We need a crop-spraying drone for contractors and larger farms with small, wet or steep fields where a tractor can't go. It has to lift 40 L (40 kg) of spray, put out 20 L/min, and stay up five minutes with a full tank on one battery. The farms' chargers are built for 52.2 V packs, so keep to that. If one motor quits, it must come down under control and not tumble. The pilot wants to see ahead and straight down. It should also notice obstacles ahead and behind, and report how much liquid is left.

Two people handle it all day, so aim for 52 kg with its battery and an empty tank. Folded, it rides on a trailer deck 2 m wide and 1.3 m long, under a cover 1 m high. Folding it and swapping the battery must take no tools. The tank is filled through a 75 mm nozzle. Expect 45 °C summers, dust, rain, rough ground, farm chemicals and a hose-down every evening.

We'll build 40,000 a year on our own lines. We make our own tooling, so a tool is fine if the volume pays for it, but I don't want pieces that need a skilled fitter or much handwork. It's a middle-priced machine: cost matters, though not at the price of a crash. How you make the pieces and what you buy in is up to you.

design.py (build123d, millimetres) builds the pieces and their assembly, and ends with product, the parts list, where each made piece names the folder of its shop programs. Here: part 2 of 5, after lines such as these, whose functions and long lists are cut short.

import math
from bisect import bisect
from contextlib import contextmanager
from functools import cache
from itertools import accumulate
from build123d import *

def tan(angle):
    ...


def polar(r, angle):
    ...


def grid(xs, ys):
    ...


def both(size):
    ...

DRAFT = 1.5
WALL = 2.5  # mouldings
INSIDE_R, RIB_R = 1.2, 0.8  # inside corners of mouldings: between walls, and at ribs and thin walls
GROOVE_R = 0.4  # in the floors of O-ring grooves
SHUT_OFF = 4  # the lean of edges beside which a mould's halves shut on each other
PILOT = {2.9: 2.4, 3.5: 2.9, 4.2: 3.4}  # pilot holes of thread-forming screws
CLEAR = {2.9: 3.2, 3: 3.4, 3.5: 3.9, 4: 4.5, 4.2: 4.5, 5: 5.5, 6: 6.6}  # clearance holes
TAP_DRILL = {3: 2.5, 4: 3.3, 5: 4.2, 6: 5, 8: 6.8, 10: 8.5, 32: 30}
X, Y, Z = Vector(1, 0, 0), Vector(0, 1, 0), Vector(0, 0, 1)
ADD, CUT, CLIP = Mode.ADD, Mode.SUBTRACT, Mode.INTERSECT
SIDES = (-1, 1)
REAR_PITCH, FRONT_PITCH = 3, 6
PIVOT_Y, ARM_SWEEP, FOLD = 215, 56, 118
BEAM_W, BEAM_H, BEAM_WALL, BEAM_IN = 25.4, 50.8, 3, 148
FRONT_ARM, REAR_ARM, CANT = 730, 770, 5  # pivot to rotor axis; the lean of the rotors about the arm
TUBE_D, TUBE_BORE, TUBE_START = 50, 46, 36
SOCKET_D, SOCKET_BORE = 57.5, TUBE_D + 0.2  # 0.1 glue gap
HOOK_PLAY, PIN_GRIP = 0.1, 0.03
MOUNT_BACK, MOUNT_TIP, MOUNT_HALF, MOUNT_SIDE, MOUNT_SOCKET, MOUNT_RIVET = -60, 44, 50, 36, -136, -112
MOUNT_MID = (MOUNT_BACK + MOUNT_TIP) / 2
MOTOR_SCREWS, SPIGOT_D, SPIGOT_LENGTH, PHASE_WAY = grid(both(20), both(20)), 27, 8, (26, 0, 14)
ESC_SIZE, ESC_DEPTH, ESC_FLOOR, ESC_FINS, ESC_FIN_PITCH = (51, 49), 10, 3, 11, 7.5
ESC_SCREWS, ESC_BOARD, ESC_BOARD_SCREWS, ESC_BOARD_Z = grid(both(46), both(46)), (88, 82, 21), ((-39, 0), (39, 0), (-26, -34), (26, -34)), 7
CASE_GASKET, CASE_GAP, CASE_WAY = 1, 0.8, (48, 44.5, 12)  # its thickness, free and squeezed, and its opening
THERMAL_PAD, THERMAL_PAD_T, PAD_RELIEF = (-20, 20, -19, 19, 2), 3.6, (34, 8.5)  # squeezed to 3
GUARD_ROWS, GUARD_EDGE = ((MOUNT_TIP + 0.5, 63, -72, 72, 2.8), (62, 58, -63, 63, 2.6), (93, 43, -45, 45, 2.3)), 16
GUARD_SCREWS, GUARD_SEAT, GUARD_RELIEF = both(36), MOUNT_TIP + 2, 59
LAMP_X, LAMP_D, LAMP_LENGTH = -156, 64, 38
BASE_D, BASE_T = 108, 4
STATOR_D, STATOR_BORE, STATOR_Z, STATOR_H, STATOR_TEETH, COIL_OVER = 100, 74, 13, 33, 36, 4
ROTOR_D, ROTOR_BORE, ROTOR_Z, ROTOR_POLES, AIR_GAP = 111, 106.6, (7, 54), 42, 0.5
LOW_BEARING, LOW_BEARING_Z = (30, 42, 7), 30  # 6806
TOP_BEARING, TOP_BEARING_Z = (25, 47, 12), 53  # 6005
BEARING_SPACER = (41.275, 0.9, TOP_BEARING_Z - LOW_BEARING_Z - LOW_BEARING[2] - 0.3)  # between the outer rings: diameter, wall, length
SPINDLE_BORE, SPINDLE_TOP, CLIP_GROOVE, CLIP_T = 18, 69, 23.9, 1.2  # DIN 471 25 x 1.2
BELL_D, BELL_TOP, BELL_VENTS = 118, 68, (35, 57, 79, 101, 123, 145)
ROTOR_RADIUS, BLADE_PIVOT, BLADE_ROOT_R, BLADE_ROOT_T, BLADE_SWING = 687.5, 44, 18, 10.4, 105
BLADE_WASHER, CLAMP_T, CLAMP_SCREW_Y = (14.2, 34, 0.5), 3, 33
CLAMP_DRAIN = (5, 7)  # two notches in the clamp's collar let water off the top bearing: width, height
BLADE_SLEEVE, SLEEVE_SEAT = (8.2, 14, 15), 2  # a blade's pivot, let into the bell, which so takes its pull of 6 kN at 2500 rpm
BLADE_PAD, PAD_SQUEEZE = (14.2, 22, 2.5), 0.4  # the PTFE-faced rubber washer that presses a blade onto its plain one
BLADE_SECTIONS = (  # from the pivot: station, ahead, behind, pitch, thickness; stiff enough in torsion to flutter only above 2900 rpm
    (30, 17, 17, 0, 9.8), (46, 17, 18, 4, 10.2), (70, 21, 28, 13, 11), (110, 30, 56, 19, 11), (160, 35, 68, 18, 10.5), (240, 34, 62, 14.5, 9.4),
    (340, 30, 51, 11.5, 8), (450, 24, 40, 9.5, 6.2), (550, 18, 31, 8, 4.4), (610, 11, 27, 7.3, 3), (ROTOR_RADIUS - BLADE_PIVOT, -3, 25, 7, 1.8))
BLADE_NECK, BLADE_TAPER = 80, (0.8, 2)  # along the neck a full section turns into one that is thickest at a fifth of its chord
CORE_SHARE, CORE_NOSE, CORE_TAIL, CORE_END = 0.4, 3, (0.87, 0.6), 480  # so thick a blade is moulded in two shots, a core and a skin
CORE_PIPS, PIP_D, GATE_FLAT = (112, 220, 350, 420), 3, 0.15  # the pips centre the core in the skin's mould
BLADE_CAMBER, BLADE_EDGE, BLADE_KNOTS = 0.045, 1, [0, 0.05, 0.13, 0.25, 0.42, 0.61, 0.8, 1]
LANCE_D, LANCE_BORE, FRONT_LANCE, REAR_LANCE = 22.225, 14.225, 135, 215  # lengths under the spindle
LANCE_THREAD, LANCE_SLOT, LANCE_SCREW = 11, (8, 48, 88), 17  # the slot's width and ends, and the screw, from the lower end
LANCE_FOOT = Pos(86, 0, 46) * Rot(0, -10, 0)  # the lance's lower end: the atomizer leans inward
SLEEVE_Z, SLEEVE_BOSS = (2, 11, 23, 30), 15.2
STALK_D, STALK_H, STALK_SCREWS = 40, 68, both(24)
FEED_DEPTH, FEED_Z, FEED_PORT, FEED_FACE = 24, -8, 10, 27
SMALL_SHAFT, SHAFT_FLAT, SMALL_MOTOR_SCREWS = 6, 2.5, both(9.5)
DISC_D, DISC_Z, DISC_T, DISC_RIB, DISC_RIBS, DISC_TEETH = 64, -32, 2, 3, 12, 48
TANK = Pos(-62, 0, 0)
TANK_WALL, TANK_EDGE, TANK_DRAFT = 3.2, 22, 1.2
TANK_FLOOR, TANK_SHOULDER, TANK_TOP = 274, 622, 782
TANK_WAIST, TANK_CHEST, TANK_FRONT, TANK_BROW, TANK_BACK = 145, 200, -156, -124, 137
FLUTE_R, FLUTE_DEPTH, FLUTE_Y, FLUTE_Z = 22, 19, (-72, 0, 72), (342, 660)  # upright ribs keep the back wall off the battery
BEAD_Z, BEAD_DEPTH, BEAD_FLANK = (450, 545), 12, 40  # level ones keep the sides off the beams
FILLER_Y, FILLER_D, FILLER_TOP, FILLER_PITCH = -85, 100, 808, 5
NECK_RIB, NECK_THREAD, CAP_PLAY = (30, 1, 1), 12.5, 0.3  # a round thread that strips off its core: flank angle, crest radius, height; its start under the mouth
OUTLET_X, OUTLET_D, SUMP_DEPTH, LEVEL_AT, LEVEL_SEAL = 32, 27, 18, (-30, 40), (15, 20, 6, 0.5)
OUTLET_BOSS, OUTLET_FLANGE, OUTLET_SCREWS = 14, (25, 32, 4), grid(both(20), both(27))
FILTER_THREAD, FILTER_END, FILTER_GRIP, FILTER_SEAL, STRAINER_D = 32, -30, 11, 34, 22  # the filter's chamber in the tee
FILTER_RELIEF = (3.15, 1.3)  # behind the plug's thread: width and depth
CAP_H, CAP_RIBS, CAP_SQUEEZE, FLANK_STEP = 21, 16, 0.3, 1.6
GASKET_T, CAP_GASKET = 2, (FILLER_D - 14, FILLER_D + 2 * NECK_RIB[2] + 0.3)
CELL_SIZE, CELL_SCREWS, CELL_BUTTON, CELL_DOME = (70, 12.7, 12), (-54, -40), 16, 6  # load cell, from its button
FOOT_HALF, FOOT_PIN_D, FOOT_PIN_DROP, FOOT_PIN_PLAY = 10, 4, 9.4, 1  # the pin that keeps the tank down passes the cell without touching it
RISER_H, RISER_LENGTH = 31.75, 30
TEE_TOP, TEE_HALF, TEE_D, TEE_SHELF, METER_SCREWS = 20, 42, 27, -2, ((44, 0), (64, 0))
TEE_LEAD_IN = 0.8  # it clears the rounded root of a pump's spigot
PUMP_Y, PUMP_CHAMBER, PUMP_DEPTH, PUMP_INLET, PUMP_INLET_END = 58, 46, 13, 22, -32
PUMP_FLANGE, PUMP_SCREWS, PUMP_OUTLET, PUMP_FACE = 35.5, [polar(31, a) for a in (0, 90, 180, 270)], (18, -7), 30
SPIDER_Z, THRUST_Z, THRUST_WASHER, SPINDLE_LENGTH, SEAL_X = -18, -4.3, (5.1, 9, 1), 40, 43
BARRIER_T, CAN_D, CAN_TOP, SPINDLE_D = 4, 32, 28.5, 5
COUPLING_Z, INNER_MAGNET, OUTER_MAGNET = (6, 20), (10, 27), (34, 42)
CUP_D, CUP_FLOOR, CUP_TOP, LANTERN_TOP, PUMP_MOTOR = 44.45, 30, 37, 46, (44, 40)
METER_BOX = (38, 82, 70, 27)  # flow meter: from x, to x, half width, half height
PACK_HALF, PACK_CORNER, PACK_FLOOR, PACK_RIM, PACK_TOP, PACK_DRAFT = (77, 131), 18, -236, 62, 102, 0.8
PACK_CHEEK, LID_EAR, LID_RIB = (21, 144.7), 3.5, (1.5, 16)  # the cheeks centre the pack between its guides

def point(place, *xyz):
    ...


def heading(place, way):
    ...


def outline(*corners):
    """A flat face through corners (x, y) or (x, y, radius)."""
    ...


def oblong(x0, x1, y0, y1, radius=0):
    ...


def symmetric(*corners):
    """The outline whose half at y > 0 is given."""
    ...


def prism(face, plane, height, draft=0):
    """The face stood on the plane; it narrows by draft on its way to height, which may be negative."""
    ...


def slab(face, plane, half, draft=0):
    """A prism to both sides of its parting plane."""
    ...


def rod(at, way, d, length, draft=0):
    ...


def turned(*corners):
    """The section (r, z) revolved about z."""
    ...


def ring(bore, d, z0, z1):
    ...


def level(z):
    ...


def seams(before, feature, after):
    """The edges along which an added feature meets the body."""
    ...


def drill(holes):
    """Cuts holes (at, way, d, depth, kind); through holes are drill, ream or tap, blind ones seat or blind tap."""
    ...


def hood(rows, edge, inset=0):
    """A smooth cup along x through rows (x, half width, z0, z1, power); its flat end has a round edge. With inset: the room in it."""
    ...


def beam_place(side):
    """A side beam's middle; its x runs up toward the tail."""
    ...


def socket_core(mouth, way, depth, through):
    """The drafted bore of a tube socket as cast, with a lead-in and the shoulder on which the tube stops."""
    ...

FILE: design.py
def head_roll(front, side):
    """The turn of a motor head about its arm, from the hinge's axis: neighbours lean opposite ways, which gives yaw."""
    hinge_lean = polar(FRONT_PITCH if front else REAR_PITCH, ARM_SWEEP)[1]
    return side * round(-CANT - hinge_lean if front else CANT - hinge_lean)


# ---------------------------------------------------------------- motor heads

def mount_core():
    return socket_core(MOUNT_SOCKET, X, MOUNT_BACK - MOUNT_SOCKET, MOUNT_BACK - MOUNT_SOCKET + 6)


def mount_recess():
    return prism(oblong(-26, 26, -28, 28, 8), Plane.YZ.offset(GUARD_SEAT), -2.5, 3)


@cache
def motor_mount_casting():
    half = MOUNT_HALF + 0.3 + MOUNT_SIDE * tan(0.6)
    with BuildPart() as mount:
        add(slab(oblong(MOUNT_BACK, MOUNT_TIP, -half, half, 6), Plane.XZ, MOUNT_SIDE, 0.6))
        add(rod((MOUNT_SOCKET, 0, 0), X, SOCKET_D, MOUNT_BACK - MOUNT_SOCKET + 3))
        add(slab(symmetric((MOUNT_SOCKET + 5, 26), (MOUNT_SOCKET + 12, 33, 3), (MOUNT_BACK + 3, 38)), Plane.XZ, 2.5, 3))  # gussets
        add(prism(oblong(-30, 30, -42, 42, 10), Plane.YZ.offset(MOUNT_TIP - 2), GUARD_SEAT - MOUNT_TIP + 2, 3))
        for side in SIDES:
            add(prism(oblong(MOUNT_BACK + 4, MOUNT_TIP - 4, *both(MOUNT_HALF - 5.5), 5), Plane.XZ.offset(side * MOUNT_SIDE), -side * MOUNT_SIDE, 1), mode=CUT)
        add(mount_core(), mode=CUT)
        add(mount_recess(), mode=CUT)
    return mount.part


def motor_mount_holes():
    holes = [((GUARD_SEAT, 0, z), -X, 4, 7, "tap") for z in GUARD_SCREWS]
    holes.append(((GUARD_SEAT - 2.5, 0, 0), -X, 5, 5, "drill"))  # under the vent, in the recess
    for side in SIDES:
        holes += [((MOUNT_MID + x, side * MOUNT_SIDE, z), Y * -side, 3, 7, "blind tap") for x, z in ESC_SCREWS]
        holes += [((MOUNT_RIVET, side * SOCKET_D / 2, 0), Y * -side, 4.1, 5, "drill")]
    return holes


def make_motor_mount():
    with BuildPart() as mount:
        add(motor_mount_casting())
        Box(400, 100, 2 * MOUNT_HALF, mode=CLIP)  # the two motor faces
        add(rod((MOUNT_BACK, 0, 0), -X, SOCKET_BORE, 100), mode=CUT)
        for x, y, d in ((0, 0, SPIGOT_D), PHASE_WAY, *((*spot, 5) for spot in MOTOR_SCREWS)):
            add([rod((x, y, up * MOUNT_HALF), Z * -up, d, 14) for up in SIDES], mode=CUT)
        drill(motor_mount_holes())
    return mount.part


def guard_well(z, grow=0):
    return rod((GUARD_SEAT + WALL - grow, 0, z), X, 9 + 2 * grow, 60, -1)


def guard_reliefs():
    """Room for the two motors."""
    return [rod((0, 0, up * (MOUNT_HALF - 3)), Z * up, 2 * GUARD_RELIEF, 40) for up in SIDES]


def make_motor_guard():
    with BuildPart() as room:
        add(hood(GUARD_ROWS, GUARD_EDGE, WALL))
        add([guard_well(z, WALL) for z in GUARD_SCREWS], mode=CUT)
    with BuildPart() as guard:
        add(hood(GUARD_ROWS, GUARD_EDGE))
        add(room.part, mode=CUT)
        for z in GUARD_SCREWS:
            add([guard_well(z), rod((MOUNT_TIP, 0, z), X, CLEAR[4], 10)], mode=CUT)
        add(guard_reliefs(), mode=CUT)
    return guard.part


@cache
def controller_case_casting():
    w, h = ESC_SIZE
    with BuildPart() as fins:
        for k in range(ESC_FINS):
            x = (k - ESC_FINS // 2) * ESC_FIN_PITCH
            reach = h - 3 - max(abs(x) - 22, 0) * 0.45
            add(prism(oblong(x - 1.5, x + 1.5, -reach, reach, 1.2), level(ESC_DEPTH + 1), 16, 2.5))
        with Locations((0, 0, -112)):
            Sphere(138, rotation=(90, 0, 0), mode=CLIP)
    with BuildPart() as case:
        add(prism(oblong(-w, w, -h, h, 5), Plane.XY, 3, 3))
        add(prism(oblong(0.4 - w, w - 0.4, 0.4 - h, h - 0.4, 28), Plane.XY, ESC_DEPTH + ESC_FLOOR, 2))
        add(fins.part)
        add(prism(oblong(3 - w, w - 3, 3 - h, h - 3, 25), Plane.XY, ESC_DEPTH, 3), mode=CUT)
        for x, y in ESC_BOARD_SCREWS:
            add([rod((x, -y, ESC_DEPTH), -Z, 7.4, ESC_DEPTH - ESC_BOARD_Z, 5), rod((x, -y, ESC_DEPTH + 1), Z, 8, 7.5, 5)])
    return case.part


def controller_case_holes():
    return [((x, -y, ESC_BOARD_Z), Z, 3, 7.2, "blind tap") for x, y in ESC_BOARD_SCREWS] + [((x, y, 0), Z, CLEAR[3], 3, "drill") for x, y in ESC_SCREWS]


def make_controller_case():
    with BuildPart() as case:
        add(controller_case_casting())
        drill(controller_case_holes())
    return case.part


def make_case_gasket():
    (w, h), (x, y, corner) = ESC_SIZE, CASE_WAY
    with BuildPart() as gasket:
        with BuildSketch():
            RectangleRounded(2 * w, 2 * h, 5)
            RectangleRounded(2 * x, 2 * y, corner, mode=CUT)
            with Locations(ESC_SCREWS):
                Circle(CLEAR[3] / 2, mode=CUT)
        extrude(amount=CASE_GASKET)
    return gasket.part


def make_thermal_pad():
    with BuildPart() as pad:
        with BuildSketch():
            add(oblong(*THERMAL_PAD))
            SlotOverall(*PAD_RELIEF, mode=CUT)  # round the phase leads' solder
        extrude(amount=THERMAL_PAD_T)
    return pad.part


def make_lamp_lens():
    """A clear collar on the tube; its mouth laps the mount's socket."""
    r, mouth = LAMP_D / 2, SOCKET_D / 2 + 0.4
    with BuildPart() as lens:
        add(turned((mouth, 0), (r, 0), (r - 0.7, LAMP_LENGTH, 4), (TUBE_D / 2 + 0.1, LAMP_LENGTH), (TUBE_D / 2 + 0.1, LAMP_LENGTH - WALL), (mouth - 0.6, LAMP_LENGTH - WALL, 1.5)))
    return lens.part


def make_led_band():
    with BuildPart() as band:
        add(ring(TUBE_D + 0.1, TUBE_D + 2, -6, 6))
        with PolarLocations(TUBE_D / 2 + 1.5, 8):
            Box(1.6, 5, 5)
    return band.part


# ---------------------------------------------------------------- motors and rotors

def spindle_profile():
    """The standing spindle's outside, from its top down to the lower bearing's shoulder."""
    top, low = TOP_BEARING[0] / 2, LOW_BEARING[0] / 2
    return [(top - 0.6, SPINDLE_TOP), (top, SPINDLE_TOP - 0.6), (top, TOP_BEARING_Z), (low - 0.5, TOP_BEARING_Z), (low, TOP_BEARING_Z - 0.5), (low, LOW_BEARING_Z)]


def carrier_profile():
    """The stator's seat, from its top down to its shoulder."""
    r, top = STATOR_BORE / 2 - 0.02, LOW_BEARING_Z - 1
    return [(r - 0.5, top), (r, top - 0.5), (r, STATOR_Z)]


@cache
def motor_base_casting():
    seat, top = carrier_profile()[1][0], carrier_profile()[0][1]
    with BuildPart() as base:
        add(turned((8.7, -SPIGOT_LENGTH - 0.5), (SPIGOT_D / 2 + 0.3, -SPIGOT_LENGTH - 0.5), (SPIGOT_D / 2 + 0.6, -0.5), (BASE_D / 2, -0.5), (BASE_D / 2 - 0.2, BASE_T, 1),
                   (seat + 2.3, BASE_T, 1), (seat + 2, STATOR_Z + 0.4), (seat + 0.8, STATOR_Z + 0.4), (seat + 0.3, top), (seat - 2.2, top), (seat - 3.2, BASE_T, 0.8),
                   (16.9, BASE_T, 1.5), (16.5, LOW_BEARING_Z + 0.4), (15.8, LOW_BEARING_Z + 0.4), (15.25, TOP_BEARING_Z + 0.4), (13.1, TOP_BEARING_Z + 0.4),
                   (12.8, SPINDLE_TOP + 0.5), (8.7, SPINDLE_TOP + 0.5), (8, 42)))
    return base.part


def motor_base_holes():
    x, y, d = PHASE_WAY
    drains = [((0, side * (STATOR_BORE / 2 + 3), BASE_T + 2.5), Y * -side, 4, 8, "drill") for side in SIDES]  # out of the stator carrier
    return [((*spot, 0), Z, CLEAR[5], BASE_T, "drill") for spot in MOTOR_SCREWS] + [((x, y, 0), Z, d, BASE_T + 1, "drill"), *drains]


def make_motor_base():
    spindle, carrier, clip_z = spindle_profile(), carrier_profile(), TOP_BEARING_Z + TOP_BEARING[2]
    spigot = SPIGOT_D / 2 - 0.025
    with BuildPart() as base:
        add(motor_base_casting())
        add(turned((0, -SPIGOT_LENGTH), (spigot - 0.5, -SPIGOT_LENGTH), (spigot, 0.5 - SPIGOT_LENGTH), (spigot, 0), (60, 0), (60, -12), (0, -12)), mode=CUT)
        add(turned((0, SPINDLE_TOP), *spindle, (20, LOW_BEARING_Z), (20, 75), (0, 75)), mode=CUT)
        add(turned(*carrier, (45, STATOR_Z), (45, 50), (carrier[0][0], 50)), mode=CUT)
        add(ring(CLIP_GROOVE, 30, clip_z, clip_z + CLIP_T + 0.1), mode=CUT)
        Cylinder(SPINDLE_BORE / 2, 200, mode=CUT)
        drill(motor_base_holes())
    return base.part


def make_stator():
    with BuildPart() as stator:
        with BuildSketch(level(STATOR_Z)):
            Circle(STATOR_D / 2)
            Circle(STATOR_BORE / 2, mode=CUT)
            with PolarLocations(STATOR_D / 2, STATOR_TEETH, 180 / STATOR_TEETH):
                Rectangle(3, 2, mode=CUT)
        extrude(amount=STATOR_H)
        with BuildSketch(level(STATOR_Z - COIL_OVER)):
            with PolarLocations((STATOR_D + STATOR_BORE) / 4 + 0.6, STATOR_TEETH):
                Rectangle(8, 6.2)
        extrude(amount=STATOR_H + 2 * COIL_OVER)
        add(prism(oblong(PHASE_WAY[0] - 0.5, STATOR_BORE / 2 + 2, -8.5, 8.5), level(STATOR_Z + STATOR_H - 7), 6))  # the potted star of the three leads
    return stator.part


def make_magnet_ring():
    with BuildPart() as rotor:
        add(ring(ROTOR_BORE, ROTOR_D, *ROTOR_Z))
        with BuildSketch(level(STATOR_Z)):
            with PolarLocations(STATOR_D / 2 + AIR_GAP + 1.6, ROTOR_POLES):
                Rectangle(3.2, 6)
        extrude(amount=STATOR_H)
    return rotor.part


def make_bearing_spacer():
    d, wall, length = BEARING_SPACER
    return flat_ring(d - 2 * wall, d, length)


def bell_bore():
    """The bearing seats, from the bell's top down."""
    top, low, seat_top = TOP_BEARING[1] / 2 - 0.01, LOW_BEARING[1] / 2 - 0.01, LOW_BEARING_Z + LOW_BEARING[2]  # N7
    return [(top + 0.5, BELL_TOP), (top, BELL_TOP - 0.5), (top, TOP_BEARING_Z), (low + 0.3, TOP_BEARING_Z), (low + 0.3, seat_top + 2), (low, seat_top + 1), (low, LOW_BEARING_Z)]


def bell_vents():
    vent = prism(oblong(44.5, 51, -7.5, 7.5, 3), level(BELL_TOP + 1), -12, 3)
    return [vent.rotate(Axis.Z, side * angle) for side in SIDES for angle in BELL_VENTS]


def bell_pins():
    """The tapped holes are cored under size."""
    return [rod(Vector(at) + Z, way, TAP_DRILL[d] - 0.4, depth + 1, 1.5) for at, way, d, depth, kind in motor_bell_holes() if kind == "tap"]


@cache
def motor_bell_casting():
    rim, top, spigot = ROTOR_Z[1], BELL_TOP + 0.5, ROTOR_BORE / 2
    with BuildPart() as pad:  # under a blade's washer
        add(rod((BLADE_PIVOT, 0, top), -Z, 21, 9, -3))
        add(turned((0, 0), (56, 0), (56, rim + 5.5), (42, top - 3), (0, top - 3)), mode=CUT)
    with BuildPart() as bell:
        add(turned((23.2, top), (43, top), (BELL_D / 2 - 0.3, rim + 6, 1.5), (BELL_D / 2, rim - 0.4), (spigot + 0.5, rim - 0.4), (spigot + 0.3, rim - 4), (spigot - 1.8, rim - 4),
                   (spigot - 2.1, rim + 6.5, 0.8), (42, top - 4), (27.6, top - 4, 1.5), (27, TOP_BEARING_Z - 2), (24.8, TOP_BEARING_Z - 4), (24, LOW_BEARING_Z - 2), (19.4, LOW_BEARING_Z - 2),
                   (19.6, LOW_BEARING_Z + 0.4), (20.1, LOW_BEARING_Z + 0.4), (21, TOP_BEARING_Z + 0.4), (22.7, TOP_BEARING_Z + 0.4)))
        for side in SIDES:
            add([pad.part.rotate(Axis.Z, 90 - 90 * side), rod((side * BLADE_PIVOT, 0, top - 1), -Z, 18, top - 1 - rim, 3), rod((0, side * CLAMP_SCREW_Y, top - 1), -Z, 11.6, 8, 3)])
        add(bell_vents() + bell_pins(), mode=CUT)
    return bell.part


def motor_bell_holes():
    pivots = [((x, 0, BELL_TOP), -Z, *hole) for x in both(BLADE_PIVOT) for hole in ((8, BELL_TOP - ROTOR_Z[1], "tap"), (BLADE_SLEEVE[1] + 0.02, SLEEVE_SEAT, "seat"))]
    return pivots + [((0, y, BELL_TOP), -Z, 5, 9, "tap") for y in both(CLAMP_SCREW_Y)]


def make_motor_bell():
    rim, spigot = ROTOR_Z[1], ROTOR_BORE / 2 - 0.02
    with BuildPart() as bell:
        add(motor_bell_casting())
        add(turned(*bell_bore(), (0, LOW_BEARING_Z), (0, 75), (70, 75), (70, BELL_TOP)), mode=CUT)
        add(turned((spigot - 0.9, rim - 4.5), (spigot, rim - 3.6), (spigot, rim), (70, rim), (70, rim - 4.5)), mode=CUT)
        drill(motor_bell_holes())
    return bell.part


def clamp_z():
    return BELL_TOP + BLADE_ROOT_T + BLADE_WASHER[2] + BLADE_PAD[2] - PAD_SQUEEZE


@cache
def blade_clamp_casting():
    """The upper jaw of both blades; its collar centres in the bell and holds the top bearing down."""
    z, foot, collar, tip = clamp_z(), TOP_BEARING_Z + TOP_BEARING[2], TOP_BEARING[1] / 2 - 0.15, BLADE_PIVOT + 15
    with BuildPart() as clamp:
        add(prism(symmetric((tip, 14, 13), (24, 20, 10), (0, CLAMP_SCREW_Y + 10, 7), (-24, 20, 10), (-tip, 14, 13)), level(z), CLAMP_T, 3))
        add(rod((0, 0, z), Z, 2 * collar - 2, CLAMP_T), mode=CUT)
        add(turned((collar - 2.2, foot), (collar, foot), (collar + 0.4, z), (collar, z + 7, 3), (13, z + 7), (13.2, z + 4), (collar - 2.9, z + 4, 1)))
        add(prism(oblong(*both(CLAMP_DRAIN[0] / 2), *both(collar + 2)), level(foot), CLAMP_DRAIN[1], 3), mode=CUT)
        add([rod((0, y, z), -Z, 11, z - BELL_TOP, 2) for y in both(CLAMP_SCREW_Y)])
        add([rod((0, y, BELL_TOP), Z, CLEAR[5] - 0.5, 20, 1) for y in both(CLAMP_SCREW_Y)], mode=CUT)  # cored, then drilled
    return clamp.part


def blade_clamp_holes():
    top = clamp_z() + CLAMP_T
    return [((x, 0, top), -Z, BLADE_SLEEVE[0], CLAMP_T, "drill") for x in both(BLADE_PIVOT)] + [((0, y, top), -Z, CLEAR[5], top - BELL_TOP, "drill") for y in both(CLAMP_SCREW_Y)]


def make_blade_clamp():
    with BuildPart() as clamp:
        add(blade_clamp_casting())
        drill(blade_clamp_holes())
    return clamp.part


def blade_stations():
    """The sections at gently varying steps along the span, so that the loft runs fair."""
    xs, out = [row[0] for row in BLADE_SECTIONS], []
    for x in (30, 46, 66, 88, 112, 140, 175, 220, 280, 350, 420, 490, 550, 590, 620, xs[-1]):
        k = min(bisect(xs, x), len(xs) - 1)
        t = (x - xs[k - 1]) / (xs[k] - xs[k - 1])
        out.append([a + (b - a) * t for a, b in zip(BLADE_SECTIONS[k - 1], BLADE_SECTIONS[k])])
    return out


def past_neck(x):
    return min((x - BLADE_SECTIONS[0][0]) / BLADE_NECK, 1)


def aerofoil(row, skin, start=0, end=1):
    """Points on a section's upper skin (1), camber line (0) or lower skin (-1), between two shares of the chord from the leading edge."""
    x, ahead, behind, pitch, thick = row
    chord, out, points = ahead + behind, past_neck(x), []
    taper = BLADE_TAPER[0] + out * (BLADE_TAPER[1] - BLADE_TAPER[0])
    form = lambda s: math.sqrt(s) * (1 - s) ** taper
    for step in (0, 0.03, 0.1, 0.22, 0.4, 0.6, 0.8, 1):
        s = start + step * (end - start)
        camber = 4 * BLADE_CAMBER * chord * s * (1 - s) * out
        half = BLADE_EDGE / 2 + (thick - BLADE_EDGE) / 2 * form(s) / form(1 / (1 + 2 * taper))
        points.append(Vector(x, ahead - s * chord, camber + skin * half).rotate(Axis.X, pitch))
    return points


def core_section(row, skin):
    """The same for the core, whose edges are thinned and stand upright."""
    x, ahead, behind = row[:3]
    span = CORE_NOSE / (ahead + behind), CORE_TAIL[0] + past_neck(x) * (CORE_TAIL[1] - CORE_TAIL[0])
    line, lip = aerofoil(row, 0, *span), Z * skin * BLADE_EDGE / 2
    return [line[0] + lip, *aerofoil(row, skin * CORE_SHARE, *span)[1:-1], line[-1] + lip]


def blade_wire(upper, lower):
    return Wire([Edge.make_spline(upper, parameters=BLADE_KNOTS), Edge.make_line(upper[-1], lower[-1]),
                 Edge.make_spline(lower[::-1], parameters=[1 - k for k in BLADE_KNOTS[::-1]]), Edge.make_line(lower[0], upper[0])])


def blade_loft(section):
    """The aerofoil, and its first section carried back into the root."""
    wires = [blade_wire(section(row, 1), section(row, -1)) for row in blade_stations()]
    return Solid.make_loft(wires), Solid.extrude(Face(wires[0]), (BLADE_ROOT_R - 4 - BLADE_SECTIONS[0][0], 0, 0))


def blade_bore():
    half, bore = BLADE_ROOT_T / 2, BLADE_SLEEVE[1] / 2 + 0.05
    return turned((0, -half), (bore + 0.1, -half), (bore, 0), (bore + 0.1, half), (0, half))


@cache
def blade_body():
    r, half, neck = BLADE_ROOT_R, BLADE_ROOT_T / 2, 16
    with BuildPart() as blade:
        add(slab(symmetric((-r, r, r), (neck, r), (58, 3.4, 3)), Plane.XY, half, 3))
        add(slab(symmetric((GATE_FLAT - r, half), (neck + 4, half), (60, 1.4)), Plane.XZ, 2 * r), mode=CLIP)
        for length in blade_loft(aerofoil):
            add(length)
        add(blade_bore(), mode=CUT)
    return blade.part


@cache
def core_room():
    """The core before its bore and the tips of its pips are shaped."""
    r = BLADE_ROOT_R - CORE_NOSE
    with BuildPart() as core:
        add(slab(symmetric((-r, r, r), (16, r), (26, 8, 3)), Plane.XY, CORE_SHARE * BLADE_ROOT_T / 2, 3))
        for length in blade_loft(core_section):
            add(length)
        add(slab(oblong(GATE_FLAT - r, CORE_END, *both(50)), Plane.XY, 30), mode=CLIP)
        add([rod(aerofoil(row, 0)[4] - Z * 8, Z, PIP_D, 16) for row in blade_stations() if row[0] in CORE_PIPS])
    return core.part


def make_anticlockwise_core():
    with BuildPart() as core:
        add(core_room())
        add(blade_body(), mode=CLIP)
    return core.part


def make_anticlockwise_blade():
    with BuildPart() as blade:
        add(blade_body())
        add(core_room(), mode=CUT)
    return blade.part


def other_hand(part):
    with BuildPart() as twin:
        add(part)
        mirror(about=Plane.XZ, mode=Mode.REPLACE)
    return twin.part


def make_clockwise_core():
    return other_hand(make_anticlockwise_core())


def make_clockwise_blade():
    return other_hand(make_anticlockwise_blade())


# ---------------------------------------------------------------- atomizers

def lance_neck():
    """The length of a lance that passes through the spindle and its nut."""
    return SPINDLE_TOP + SPIGOT_LENGTH + 8


def lance_holes(length):
    return [((0, LANCE_D / 2, LANCE_SCREW - length), -Y, 4, 5, "tap")]


def lance(length):
    r, neck, top, (width, low, high) = LANCE_D / 2, SPINDLE_BORE / 2, lance_neck(), LANCE_SLOT
    run_out = top - LANCE_THREAD
    with BuildPart() as tube:
        add(turned((LANCE_BORE / 2, -length), (r, -length), (r, 0), (neck - 0.03, 0), (neck - 0.03, run_out - 2), (neck - 0.7, run_out - 2), (neck - 0.7, run_out),
                   (neck, run_out), (neck, top - 0.7), (neck - 0.7, top), (LANCE_BORE / 2, top)))  # M18 x 1 at the top
        add(prism(oblong(*both(width / 2), low - length, high - length, width / 2), Plane.YZ, -r), mode=CUT)  # the cable leaves here
        drill(lance_holes(length))
    return tube.part


def make_front_lance():
    return lance(FRONT_LANCE)


def make_rear_lance():
    return lance(REAR_LANCE)


def stalk_bores():
    """The motor's sleeve with its screw holes."""
    return [rod((0, 0, 0), Z, STALK_D - 2 * WALL, STALK_H, 1), *(rod((0, y, 0), Z, PILOT[2.9], 8) for y in STALK_SCREWS)]


def sleeve_windows():
    """The lance's sleeve is three straps on alternate sides, so that the mould's halves form its bore: (side that is open, room)."""
    r = LANCE_D / 2 + 0.05
    mouth, lean, windows = 16, tan(SHUT_OFF), []
    levels = (SLEEVE_Z[0] - mouth * lean, *SLEEVE_Z[1:-1], SLEEVE_Z[-1] + mouth * lean)
    for side, low, high in zip((1, -1, 1), levels, levels[1:]):
        with BuildPart() as window:
            add(slab(outline((-r, -side * r, r), (r, -side * r, r), (r, side), (r + 0.3, side * mouth), (-r - 0.3, side * mouth), (-r, side)), Plane.XY, 40))
            add(slab(outline(*((side * y, low - y * lean) for y in (-20, 20)), *((side * y, high + y * lean) for y in (20, -20))), Plane.YZ, 20), mode=CLIP)
        windows.append((side, window.part.moved(LANCE_FOOT)))
    return windows


def make_atomizer_stalk():
    (low, *_, high), reach = SLEEVE_Z, LANCE_FOOT.position.X
    arm, barrel = slab(outline((10, 40), (reach - 6, 49), (reach - 9, 71), (10, STALK_H - 3)), Plane.XZ, 7, DRAFT), rod((0, 0, 0), Z, STALK_D, STALK_H, 1)
    with BuildPart() as pocket:
        add(prism(outline((20.5, 44, 2), (reach - 16, 50.3, 2), (reach - 19, 67.5, 2), (20.5, 63.5, 2)), Plane.XZ.offset(7), -5.7, DRAFT))
        fillet(pocket.edges().group_by(Axis.Y)[-1], INSIDE_R)
    with BuildPart() as stalk:
        add([barrel, arm])
        fillet(seams(barrel, arm, stalk.part), INSIDE_R)
        add([pocket.part, pocket.part.mirror(Plane.XZ)], mode=CUT)
        add(rod((0, 0, low), Z, LANCE_D + 6, high - low).moved(LANCE_FOOT))
        add(slab(outline((-3.6, -2), (3.6, -2), (3.6, 11, 2), (-3.6, 11, 2)), Plane.XZ, STALK_SCREWS[1] + 3.5, 1))
        split(bisect_by=Plane.XY)
        add(rod((0, SLEEVE_BOSS, LANCE_SCREW), -Y, 9.4, 7, -3).moved(LANCE_FOOT))
        for room in (*stalk_bores(), *(window for _, window in sleeve_windows())):
            add(room, mode=CUT)
        add(rod((0, SLEEVE_BOSS, LANCE_SCREW), -Y, CLEAR[4] + 0.2, 6, 1).moved(LANCE_FOOT), mode=CUT)
    return stalk.part


def feed_port():
    return rod((FEED_FACE, 0, FEED_Z), -X, TAP_DRILL[FEED_PORT] - 0.2, 13, 0.6)


def atomizer_head_moulding():
    """It carries the motor, and drops the liquid from the valve onto the middle of the disc."""
    r = STALK_D / 2
    with BuildPart() as head:
        add(rod((0, 0, 0), -Z, STALK_D, FEED_DEPTH, 2))
        add(prism(oblong(-5, 5, *both(STALK_SCREWS[1] + 4.5), 4), Plane.XY, -WALL, 2))
        add(prism(outline((-8, 0), (-7.6, FEED_Z - 7.8, 7.5), (7.6, FEED_Z - 7.8, 7.5), (8, 0)), Plane.YZ.offset(r - 5), FEED_FACE - r + 5))
        add([rod((0, 0, -FEED_DEPTH), Z, STALK_D - 6, FEED_DEPTH - WALL, 1), feed_port()], mode=CUT)
        for y, d in ((0, SMALL_SHAFT + 1), *((y, CLEAR[3]) for y in SMALL_MOTOR_SCREWS), *((y, CLEAR[2.9]) for y in STALK_SCREWS)):
            add(rod((0, y, 0), -Z, d, WALL), mode=CUT)
    return head.part


def atomizer_head_holes():
    return [((FEED_FACE, 0, FEED_Z), -X, FEED_PORT, 12, "tap")]


def make_atomizer_head():
    with BuildPart() as head:
        add(atomizer_head_moulding())
        drill(atomizer_head_holes())
    return head.part


def make_spray_disc():
    r = DISC_D / 2
    with BuildPart() as disc:
        with BuildSketch():
            Polygon(*(polar(r - 1.5 * (k % 2), k * 180 / DISC_TEETH) for k in range(2 * DISC_TEETH)), align=None)
        extrude(amount=DISC_T)
        with BuildSketch(level(DISC_T)):
            with PolarLocations(r - 11, DISC_RIBS):
                Rectangle(17, 1.4)
        extrude(amount=DISC_RIB, taper=2)
        add(rod((0, 0, DISC_T), Z, 11, 8, 2))
        with BuildSketch(level(DISC_T + 1)):
            Circle(SMALL_SHAFT / 2 + 0.02)
            with Locations((SHAFT_FLAT + 2.02, 0)):
                Rectangle(4, 8, mode=CUT)  # the flat that drives it
        extrude(amount=8, taper=-0.5, mode=CUT)
        Cylinder(CLEAR[3] / 2, 10, mode=CUT)
    return disc.part


def make_disc_cover():
    with BuildPart() as cover:
        add(turned((STALK_D / 2 - 2, 0), (DISC_D / 2 - 2, 0), (DISC_D / 2 - 2.2, 1.5), (STALK_D / 2 + 3, 1.5, RIB_R), (STALK_D / 2 + 2.6, 5),
                   (STALK_D / 2 + 1.2, 5), (STALK_D / 2 + 1, 1.5, RIB_R), (STALK_D / 2 - 1.8, 1.5)))
    return cover.part


def make_atomizer_motor():
    with BuildPart() as motor:
        add(turned((0, 0), (14, 0), (14, STALK_H - 4), (16, STALK_H - 4), (16, STALK_H + 18, 5), (0, STALK_H + 18)))
        add([rod((0, 0, 0), Z, SMALL_SHAFT + 0.06, 40), *(rod((0, y, 0), Z, 3, 7) for y in SMALL_MOTOR_SCREWS)], mode=CUT)
    return motor.part


def make_atomizer_shaft():
    tip = DISC_Z + DISC_T + 1
    with BuildPart() as shaft:
        add(rod((0, 0, tip), Z, SMALL_SHAFT, 39.9 - tip))
        add([prism(oblong(SHAFT_FLAT, 5, -4, 4), level(tip), 10), rod((0, 0, tip), Z, 3, 8)], mode=CUT)
    return shaft.part


def make_solenoid_valve():
    """From the face of the feed port; the hose comes from +x."""
    with BuildPart() as valve:
        add(prism(oblong(-9, 9, -8, 8, 3), Plane.YZ, 22))
        add([rod((0, 0, 0), -X, FEED_PORT, 8), rod((22, 0, 0), X, 10, 5), turned((0, 7), (6, 7), (6, 11), (12, 11), (12, 45, 2), (0, 45)).moved(Pos(11, 0))])
        add(rod((-8, 0, 0), X, 5, 40), mode=CUT)
    return valve.part


# ---------------------------------------------------------------- tank and pumps

def tank_flutes(inset):
    r, (low, high) = FLUTE_R + inset, FLUTE_Z
    flute = turned((0, low - r), (r, low - r, r), (r, high + r, r), (0, high + r))
    return [flute.moved(Pos(TANK_BACK + FLUTE_R - FLUTE_DEPTH, y)) for y in FLUTE_Y]


def tank_beads(inset):
    root, out = TANK_WAIST - BEAD_DEPTH - inset / polar(1, BEAD_FLANK)[0], TANK_WAIST + 5
    spread = (out - root) / tan(BEAD_FLANK)
    return [slab(outline((side * out, z - spread), (side * root, z, 10 + inset), (side * out, z + spread)), Plane.YZ, 160, -TANK_DRAFT) for side, z in grid(SIDES, BEAD_Z)]

@cache
def tank_body(inset=0):
    """The tank's outside, or what lies inset within it, with the filler neck."""
    i, slant = inset, inset * 0.42
    half = [(105 - slant, TANK_FLOOR + i, 30 - i), (TANK_WAIST - i, TANK_FLOOR + 40 + slant, 40 - i), (TANK_WAIST - i, TANK_SHOULDER + i, 6 + i),
            (TANK_CHEST - i, TANK_SHOULDER + i, 28 - i), (TANK_CHEST - i, TANK_TOP - i, 48 - i)]
    side = outline((-89 + slant, TANK_FLOOR - 20 + i), (TANK_FRONT + i, TANK_FLOOR + 62 + slant, 45 - i), (TANK_FRONT + i, 520, 60 - i), (TANK_BROW + i, 590, 40 + i), (TANK_BROW + i, 850),
                   (TANK_BACK - i, 850), (TANK_BACK - i, TANK_FLOOR - 20 + i))
    with BuildPart() as sump:
        add(prism(symmetric((-48 + i, 39 - i, 16 - i), (37.5 - i, 37 - i, 30 - i)), level(6), i - 6 - SUMP_DEPTH, 10))
        fillet(sump.edges().group_by(Axis.Z)[0], 6.5 - i)
    with BuildPart() as body:
        add(slab(outline(*half, *[(-c[0], *c[1:]) for c in half[::-1]]), Plane.YZ, 160, TANK_DRAFT))
        add(slab(side, Plane.XZ, 250), mode=CLIP)
        flanks = [f for f in body.faces() if abs(f.normal_at().X) < 0.1]
        rims = [e for f in body.faces() if f not in flanks for e in f.edges() if any(e in flank.edges() for flank in flanks)]
        fillet(rims, TANK_EDGE - i)
        add(tank_flutes(i), mode=CUT)
        fillet([e for wire in body.faces().sort_by(Axis.X)[-1].inner_wires() for e in wire.edges()], 8 - i)
        add(tank_beads(i), mode=CUT)
        add(sump.part.moved(tank_floor(OUTLET_X, 0)))
        fillet([e for e in body.edges() if abs(e.center().Y) < 45 and abs(e.center().Z - TANK_FLOOR - i) < 4 and e.length < 60], 2 + i)  # the sump's rim
        neck, foot = FILLER_D / 2, TANK_TOP - 1.5 - i
        add(turned((0, foot - 9), (neck + 9, foot - 9), (neck + 9, foot), (neck - i, foot, 6 + i), (neck - i, FILLER_TOP), (0, FILLER_TOP)).moved(Pos(0, FILLER_Y)))
    return body.part


def tank_floor(x, y):
    """A place on the tank's drafted underside, with z pointing into the tank."""
    return Pos(x, y, TANK_FLOOR + abs(x) * tan(TANK_DRAFT)) * Rot(0, -math.copysign(TANK_DRAFT, x), 0)


def outlet_place():
    return tank_floor(OUTLET_X, 0) * Pos(0, 0, -SUMP_DEPTH)


def tank_holes():
    return [(at.position, heading(at, Z), d, TANK_WALL + 2, "drill") for at, d in ((outlet_place(), OUTLET_D), (tank_floor(*LEVEL_AT), LEVEL_SEAL[1]))]


def thread_rib(r, z, way):
    """Two turns of the filler's thread, from z up; it stands out (1) or in (-1) from a wall at radius r."""
    flank, crest, high = NECK_RIB
    foot = (high + crest + 0.3) * tan(flank)
    section = outline((r - way * 0.3, -foot), (r + way * (high + crest), 0, crest), (r - way * 0.3, foot)).moved(Plane.XZ.location)
    half_turn = Solid.sweep(section, Edge.make_helix(FILLER_PITCH, FILLER_PITCH / 2, r), is_frenet=True)
    return [half_turn.moved(Pos(0, 0, z + k * FILLER_PITCH / 2) * Rot(0, 0, 90 + 180 * k)) for k in range(4)]


@cache
def tank_moulding():
    with BuildPart() as tank:
        add(tank_body())
        with Locations((0, FILLER_Y)):
            add(thread_rib(FILLER_D / 2, FILLER_TOP - NECK_THREAD, 1))
    return tank.part


def make_tank():
    with BuildPart() as tank:
        add(tank_moulding())
        add(tank_body(TANK_WALL), mode=CUT)
        drill(tank_holes())
    return tank.part


def make_tank_cap():
    """From its sealing face; the hole in its crown takes the vent."""
    r = FILLER_D / 2 + NECK_RIB[2] + CAP_PLAY
    with BuildPart() as cap:
        add(turned((6, 0), (r - 0.28, 0), (r + 0.02, 3 - CAP_H), (r + 3, 3 - CAP_H), (r + 2.6, 3, 2.5), (6, 3)))
        add(thread_rib(r, CAP_SQUEEZE - GASKET_T - NECK_THREAD - FLANK_STEP, -1))
        rib = prism(oblong(r + 1, r + 5.5, -1.4, 1.4, 1), level(3 - CAP_H), CAP_H - 3, DRAFT)
        add([rib.rotate(Axis.Z, k * 360 / CAP_RIBS) for k in range(CAP_RIBS)])
    return cap.part


def flat_ring(bore, d, thick):
    with BuildPart() as flat:
        with BuildSketch():
            Circle(d / 2)
            Circle(bore / 2, mode=CUT)
        extrude(amount=thick)
    return flat.part


def make_cap_gasket():
    return flat_ring(*CAP_GASKET, GASKET_T)


def make_outlet_boss():
    """Welded under the sump, so that the pump set is screwed on from outside."""
    (w, h, _), face = OUTLET_FLANGE, -OUTLET_BOSS
    with BuildPart() as boss:
        add(prism(oblong(-w, w, -h, h, 5), level(face), 3.5, 2))
        add([rod((0, 0, face), Z, OUTLET_D + 7.5, OUTLET_BOSS, 1), *(rod((x, y, face), Z, 9, OUTLET_BOSS - 0.5, 1) for x, y in OUTLET_SCREWS)])
        add([rod((0, 0, face), Z, OUTLET_D - 0.5, OUTLET_BOSS, -1), *(rod((x, y, face), Z, PILOT[4.2] - 0.1, OUTLET_BOSS, -0.6) for x, y in OUTLET_SCREWS)], mode=CUT)
    return boss.part


def seal_groove(z):
    """For an O-ring of 2 mm cord in a face at z."""
    r = FILTER_SEAL / 2 + 1
    return turned((r - 1.4, z), (r - 1.3, z - 1.55, GROOVE_R), (r + 1.3, z - 1.55, GROOVE_R), (r + 1.4, z))


def tee_bores():
    """The two pump sockets, the filter's chamber, and what is cored from the flange's face."""
    socket = turned((0, 0), (9.9, 0), (10.2, PUMP_Y + PUMP_INLET_END), (PUMP_INLET / 2, PUMP_Y + PUMP_INLET_END),
                    (PUMP_INLET / 2 + 0.2, TEE_HALF - TEE_LEAD_IN), (PUMP_INLET / 2 + 0.2 + TEE_LEAD_IN, TEE_HALF), (0, TEE_HALF))
    r, roof = TAP_DRILL[FILTER_THREAD] / 2 - 0.1, TEE_TOP - OUTLET_FLANGE[2]
    chamber = turned((0, FILTER_END), (r, FILTER_END), (r - (roof - FILTER_END) * tan(0.6), roof, INSIDE_R), (0, roof))
    face = [rod((0, 0, TEE_TOP), -Z, STRAINER_D + 0.3, OUTLET_FLANGE[2], 1), seal_groove(TEE_TOP), *(rod((x, y, TEE_TOP), -Z, CLEAR[4.2] + 0.2, 5, 1) for x, y in OUTLET_SCREWS)]
    return [socket.moved(Rot(90 * side, 0, 0)) for side in SIDES], chamber, face


def tee_flange():
    w, h, thick = OUTLET_FLANGE
    with BuildPart() as flange:
        add(prism(symmetric((w, h - 0.3, 5), (0, h), (-w, h - 0.3, 5)), level(TEE_TOP), -thick - 1))
        add(slab(oblong(-40, 40, TEE_TOP - thick, TEE_TOP + 5), Plane.YZ, 30, 0.6), mode=CLIP)
    return flange.part


def outlet_tee_holes():
    return [((0, 0, FILTER_END), Z, FILTER_THREAD, FILTER_GRIP + 3, "blind tap"), *(((x, y, TEE_SHELF - 3.6), Z, CLEAR[4], 5, "drill") for x, y in METER_SCREWS)]


def outlet_tee_moulding():
    r = FILTER_THREAD / 2 + 3
    shelf = prism(oblong(-20, 20, TEE_SHELF - 3.6, TEE_SHELF + 0.5, 1), Plane.YZ, 74, 0.6)  # for the flow meter
    with BuildPart() as tee:
        add(turned((0, FILTER_END), (r + 2, FILTER_END), (r + 2, FILTER_END + 2), (r, FILTER_END + 3, INSIDE_R), (r, TEE_TOP - 2), (0, TEE_TOP - 2)))
        for feature in (tee_flange(), rod((0, -TEE_HALF, 0), Y, TEE_D, 2 * TEE_HALF), shelf):
            body = tee.part
            add(feature)
            fillet(seams(body, feature, tee.part), INSIDE_R)
        sockets, chamber, face = tee_bores()
        for bore in (*sockets, chamber, *face):
            add(bore, mode=CUT)
    return tee.part


def make_outlet_tee():
    with BuildPart() as tee:
        add(outlet_tee_moulding())
        drill(outlet_tee_holes())
    return tee.part


def filter_plug_moulding():
    r = FILTER_THREAD / 2
    with BuildPart() as plug:
        add(turned((0, -3.5), (r + 6, -3.5), (r + 5.9, 0), (r + 0.5, 0), (r + 0.3, FILTER_GRIP), (r - 3, FILTER_GRIP), (r - 3.2, 0), (0, 0)))
        add(prism(oblong(-r - 5, r + 5, -1.5, 1.5, 1.2), level(-3.5), -14, 1))
        add(seal_groove(0), mode=CUT)
    return plug.part


def make_filter_plug():
    """Turned out by its wing, it lets the strainer drop out for rinsing; from its sealing face."""
    r, (width, depth) = FILTER_THREAD / 2, FILTER_RELIEF
    with BuildPart() as plug:
        add(filter_plug_moulding())
        add(turned((r + 1, 0), (r - depth, 0), (r - depth, width), (r, width), (r, FILTER_GRIP - 1), (r - 1, FILTER_GRIP), (r + 1, FILTER_GRIP)), mode=CUT)  # M32 x 2
    return plug.part


def make_strainer():
    """From its closed end; the liquid comes in at the top and leaves through mesh of 0.3 mm."""
    r, collar = STRAINER_D / 2, TEE_TOP - OUTLET_FLANGE[2] - FILTER_END - 0.1
    with BuildPart() as strainer:
        add(turned((0, 0), (r + 1.6, 0), (r + 1.6, 2), (r, 2), (r, collar - 2), (r + 1.6, collar - 2), (r + 1.6, collar), (r, collar), (r, collar + 3.5), (r - 1.2, collar + 3.5), (r - 1.2, 2), (0, 2)))
        with Locations((0, 0, collar / 2)), PolarLocations(r, 4):
            Box(8, 12, collar - 8, mode=CUT)  # the mesh in its windows is left off
    return strainer.part


def pump_chamber():
    r = PUMP_CHAMBER / 2
    return turned((0, 0), (r, 0), (r - 0.3, -PUMP_DEPTH, 1), (8.2, -PUMP_DEPTH, 1), (8.1, SPIDER_Z), (8.3, PUMP_INLET_END), (0, PUMP_INLET_END))


def pump_outlet_bore():
    return rod((PUMP_FACE + 18, *PUMP_OUTLET), -X, 7, PUMP_FACE + 12, 0.6)


def make_pump_housing():
    r, (oy, oz) = PUMP_CHAMBER / 2, PUMP_OUTLET
    with BuildPart() as housing:
        add(turned((0, 0), (r + 3, 0), (r + 2.6, -PUMP_DEPTH - 3, 3), (PUMP_INLET / 2 + 0.2, -PUMP_DEPTH - 3, INSIDE_R), (PUMP_INLET / 2, PUMP_INLET_END), (0, PUMP_INLET_END)))
        add(rod((0, 0, 0), -Z, 2 * PUMP_FLANGE, 3, 2))
        add([rod((x, y, -2), -Z, 7.6, 9, 1) for x, y in PUMP_SCREWS])
        add(prism(outline((oy - 6.4, -1), (oy - 6, oz - 6, 5.9), (oy + 6, oz - 6, 5.9), (oy + 6.4, -1), (oy + 6.42, 0), (oy - 6.42, 0)), Plane.YZ.offset(4), PUMP_FACE - 4))
        add(rod((PUMP_FACE, oy, oz), X, 11, 18, 0.6))
        add(pump_chamber(), mode=CUT)
        add(prism(oblong(-1.2, 1.2, -9, 9), level(SPIDER_Z), 4, 2))  # a bridge over the inlet carries the spindle's end and the impeller's thrust
        add(rod((0, 0, SPIDER_Z), Z, THRUST_WASHER[1] + 0.2, THRUST_Z - SPIDER_Z, 1))
        add(rod((0, 0, THRUST_Z), -Z, SPINDLE_D + 0.35, 9, 0.6), mode=CUT)
        add([pump_outlet_bore(), *(rod((x, y, -11), Z, PILOT[3.5] + 0.05, 11, 0.6) for x, y in PUMP_SCREWS)], mode=CUT)
    return housing.part


def make_pump_barrier():
    """The can between the wet and the dry magnet, with the spindle's boss and the O-ring's groove."""
    r, boss = CAN_D / 2, COUPLING_Z[1] + 1.3
    with BuildPart() as barrier:
        add(turned((r - 1.4, 0), (23.6, 0), (23.7, 1.55, GROOVE_R), (26.3, 1.55, GROOVE_R), (26.4, 0), (PUMP_FLANGE, 0), (PUMP_FLANGE - 0.2, BARRIER_T),
                   (r + 0.2, BARRIER_T, INSIDE_R), (r - 0.1, CAN_TOP, 2), (0, CAN_TOP), (0, CAN_TOP - 1.5),
                   (SPINDLE_D / 2 - 0.02, CAN_TOP - 1.5), (SPINDLE_D / 2 - 0.02, boss), (4.6, boss), (4.8, CAN_TOP - 2, RIB_R), (r - 1.7, CAN_TOP - 2, RIB_R)))
        add([rod((x, y, 0), Z, CLEAR[3.5], BARRIER_T, -1) for x, y in PUMP_SCREWS], mode=CUT)
    return barrier.part


def impeller_moulding():
    r, hub = PUMP_CHAMBER / 2 - 2.5, INNER_MAGNET[0] / 2
    with BuildPart() as impeller:
        add(turned((SPINDLE_D / 2 - 0.15, -3), (r, -3), (r - 0.1, -1), (hub + 1.6, -1, INSIDE_R), (hub + 1.4, COUPLING_Z[0]), (hub - 0.02, COUPLING_Z[0]), (hub - 0.16, COUPLING_Z[1] + 1), (SPINDLE_D / 2 - 0.4, COUPLING_Z[1] + 1)))
        vane = prism(outline((7, 0, 0.6), (14, 2, 10), (17.5, 9, 0.6), (15.9, 9.8, 0.6), (12.8, 3.5, 8), (6.5, 1.7, 0.6)), level(-3), 4 - PUMP_DEPTH, 1)
        add([vane.rotate(Axis.Z, 60 * k) for k in range(6)])
        plate = impeller.faces().filter_by(Plane.XY).group_by(Axis.Z)[1].sort_by(SortBy.AREA)[-1]
        fillet([e for root in plate.inner_wires() if len(root.edges()) > 1 for e in root.edges()], RIB_R)
    return impeller.part


def impeller_holes():
    return [((0, 0, COUPLING_Z[1] + 1), -Z, SPINDLE_D + 0.1, COUPLING_Z[1] + 4, "drill")]


def make_impeller():
    with BuildPart() as impeller:
        add(impeller_moulding())
        drill(impeller_holes())
    return impeller.part


def make_magnet_cup():
    seat, bore = OUTER_MAGNET[1] / 2 + 0.03, (SMALL_SHAFT - PIN_GRIP) / 2
    with BuildPart() as cup:
        add(turned((seat, COUPLING_Z[0]), (CUP_D / 2, COUPLING_Z[0]), (CUP_D / 2, CUP_TOP), (bore, CUP_TOP), (bore, CUP_FLOOR),
                   (seat - 2, CUP_FLOOR), (seat - 2, COUPLING_Z[1]), (seat, COUPLING_Z[1])))
    return cup.part


def make_pump_lantern():
    with BuildPart() as lantern:
        add(turned((24.4, BARRIER_T), (PUMP_FLANGE, BARRIER_T), (PUMP_FLANGE - 0.1, BARRIER_T + 3), (27, BARRIER_T + 3, INSIDE_R), (26.3, LANTERN_TOP, 3), (4, LANTERN_TOP), (4, LANTERN_TOP - WALL), (23.8, LANTERN_TOP - WALL, 1)))
        add([rod((x, y, BARRIER_T), Z, CLEAR[3.5], 3) for x, y in PUMP_SCREWS] + [rod((0, y, LANTERN_TOP), -Z, CLEAR[3], WALL) for y in SMALL_MOTOR_SCREWS], mode=CUT)
        add([rod((x, y, BARRIER_T + 3), Z, 7.2, INSIDE_R, -DRAFT) for x, y in PUMP_SCREWS], mode=CUT)  # flat seats for the screws' heads
    return lantern.part


def make_pump_motor():
    d, length = PUMP_MOTOR
    with BuildPart() as motor:
        add(turned((0, 0), (d / 2, 0), (d / 2, length, 4), (0, length)))
        with Locations((0, 0, length / 2 - 2)), PolarLocations(d / 2, 12):
            Box(6, 2, length - 10)
        add([rod((0, 0, 0), Z, SMALL_SHAFT + 0.06, 35), *(rod((0, y, 0), Z, 3, 7) for y in SMALL_MOTOR_SCREWS)], mode=CUT)
    return motor.part


def make_pump_shaft():
    return pin(SMALL_SHAFT, LANTERN_TOP - CUP_FLOOR + 34.9)


def make_flow_meter():
    """Two channels, each from one pump's spigot to two hose nipples; in the tee's coordinates."""
    x0, x1, w, h = METER_BOX
    mid = (x0 + x1) / 2
    with BuildPart() as meter:
        add(prism(oblong(-w, w, -h, h, 8), Plane.YZ.offset(x0), x1 - x0))
        add(slab(outline((0, TEE_SHELF + 0.5), (100, TEE_SHELF + 0.5 - 100 * tan(0.6)), (100, -50), (0, -50)), Plane.XZ, 24), mode=CUT)
        add([rod((x, y, TEE_SHELF - 1), Z, 4, 12) for x, y in METER_SCREWS], mode=CUT)
        for side in SIDES:
            y, z = side * (PUMP_Y + PUMP_OUTLET[1]), -side * PUMP_OUTLET[0]
            add([rod((x1, y, 0), X, 10, 6), rod((mid, side * w, 0), Y * side, 10, 6)])
            add(rod((SEAL_X - 1.35, y, z), X, 13.9, 2.7), mode=CUT)  # groove for an O-ring 10 x 2
            for bore in (rod((PUMP_FACE, y, z), X, 11.2, 18.4), rod((x0, y, z), X, 7, mid - x0), rod((mid, y, -22), Z, 8, 44), rod((mid, y, 0), X, 6, 40), rod((mid, y, 0), Y * side, 5.8, 40)):
                add(bore, mode=CUT)
    return meter.part


def make_level_sensor():
    """From the tank's outside; its float passes through its seal."""
    r = LEVEL_SEAL[0] / 2
    with BuildPart() as sensor:
        add(turned((0, -9), (10, -9), (10, -1.2), (r + 0.1, -1.2), (r + 0.1, 7), (3, 9), (3, 12), (r - 0.5, 12, 2), (r - 0.5, 32, 2), (3, 32), (3, 40), (0, 40)))
    return sensor.part


def cell_station(lift):
    """Where along a beam a load cell, raised by lift, meets the foot under the tank's shoulder."""
    start, along = point(beam_place(1), 0, 0, BEAM_H / 2 + lift + CELL_BUTTON), heading(beam_place(1), X)
    slope = tan(-TANK_DRAFT if lift else TANK_DRAFT)
    return (TANK_SHOULDER + slope * (start.X - TANK.position.X) - CELL_DOME - WALL - start.Z) / (along.Z - slope * along.X)


def make_load_cell():
    length, w, h = CELL_SIZE
    with BuildPart() as cell:
        add(slab(outline((CELL_DOME + 1 - length, 0), (-32, 0), (-32, 1.5), (CELL_DOME + 1, 1.5), (CELL_DOME + 1, h), (CELL_DOME + 1 - length, h)), Plane.XZ, w / 2))
        add(turned((0, h), (CELL_DOME, h), (CELL_DOME, CELL_BUTTON + CELL_DOME, CELL_DOME), (0, CELL_BUTTON + CELL_DOME)))
        add([slab(oblong(-29, -11, 4, 9.5, 2.7), Plane.XZ, w), *(rod((x, 0, 0), Z, CLEAR[4.2], h) for x in CELL_SCREWS)], mode=CUT)
        add(rod(Vector(0, -w, CELL_BUTTON) - heading(beam_place(1).inverse(), Z) * FOOT_PIN_DROP, Y, FOOT_PIN_D + 2 * FOOT_PIN_PLAY, 2 * w), mode=CUT)
    return cell.part


def foot_pin_hole():
    return rod((0, FOOT_HALF, -FOOT_PIN_DROP), -Y, FOOT_PIN_D + 0.1, 2 * FOOT_HALF)


def make_tank_foot():
    """A socket under the tank's shoulder that sits over a load cell's button, with two cheeks for its pin; from the button's centre."""
    top, mouth, toe = CELL_DOME + WALL, polar(CELL_DOME, 25)[1], -FOOT_PIN_DROP - 5.5
    with BuildPart() as cheeks:
        add([prism(oblong(-9, 9, side * (FOOT_HALF - 2.9), side * (FOOT_HALF - 0.1)), level(top), toe - top, 0.6) for side in SIDES])
        add(slab(outline((-8, top), (-5.3, toe, 5), (5.3, toe, 5), (8, top)), Plane.XZ, 20), mode=CLIP)
    with BuildPart() as foot:
        add(turned((0, mouth), (CELL_DOME + 2, mouth), (CELL_DOME + 2.2, top), (0, top)))
        add([prism(oblong(-18, 18, *both(FOOT_HALF), 6), level(top), -WALL, 2), cheeks.part])
        add([turned((0, 0), (CELL_DOME, 0), (CELL_DOME, CELL_DOME, CELL_DOME), (0, CELL_DOME)), foot_pin_hole()], mode=CUT)
    return foot.part


def make_foot_pin():
    """From under its knob; a sprung ball stands out behind the far cheek."""
    r, tip = FOOT_PIN_D / 2, -2 * FOOT_HALF - 3.5
    with BuildPart() as part:
        add(turned((0, tip), (r - 0.6, tip), (r, tip + 0.8), (r, 0), (4, 0), (4, 1.5), (2.5, 1.5), (2.5, 5), (5, 5), (5, 8, 1), (0, 8)))
        with Locations((r - 0.8, 0, tip + 3)):
            Sphere(1.2)
    return part.part


def cell_riser_holes():
    return [((x - sum(CELL_SCREWS) / 2, 0, RISER_H / 2), -Z, CLEAR[4.2], RISER_H, "drill") for x in CELL_SCREWS]


def make_cell_riser():
    with BuildPart() as riser:
        with BuildSketch(Plane.YZ):
            Rectangle(BEAM_W, RISER_H)
        extrude(amount=RISER_LENGTH / 2, both=True)
        drill(cell_riser_holes())
    return riser.part


# ---------------------------------------------------------------- battery

def pack_plan(inset):
    w, h = (half - inset for half in PACK_HALF)
    return oblong(-w, w, -h, h, PACK_CORNER - inset)


def cheek_plan(inset):
    return oblong(*both(PACK_CHEEK[0] - inset), *both(PACK_CHEEK[1] - inset), 4.5 - inset)
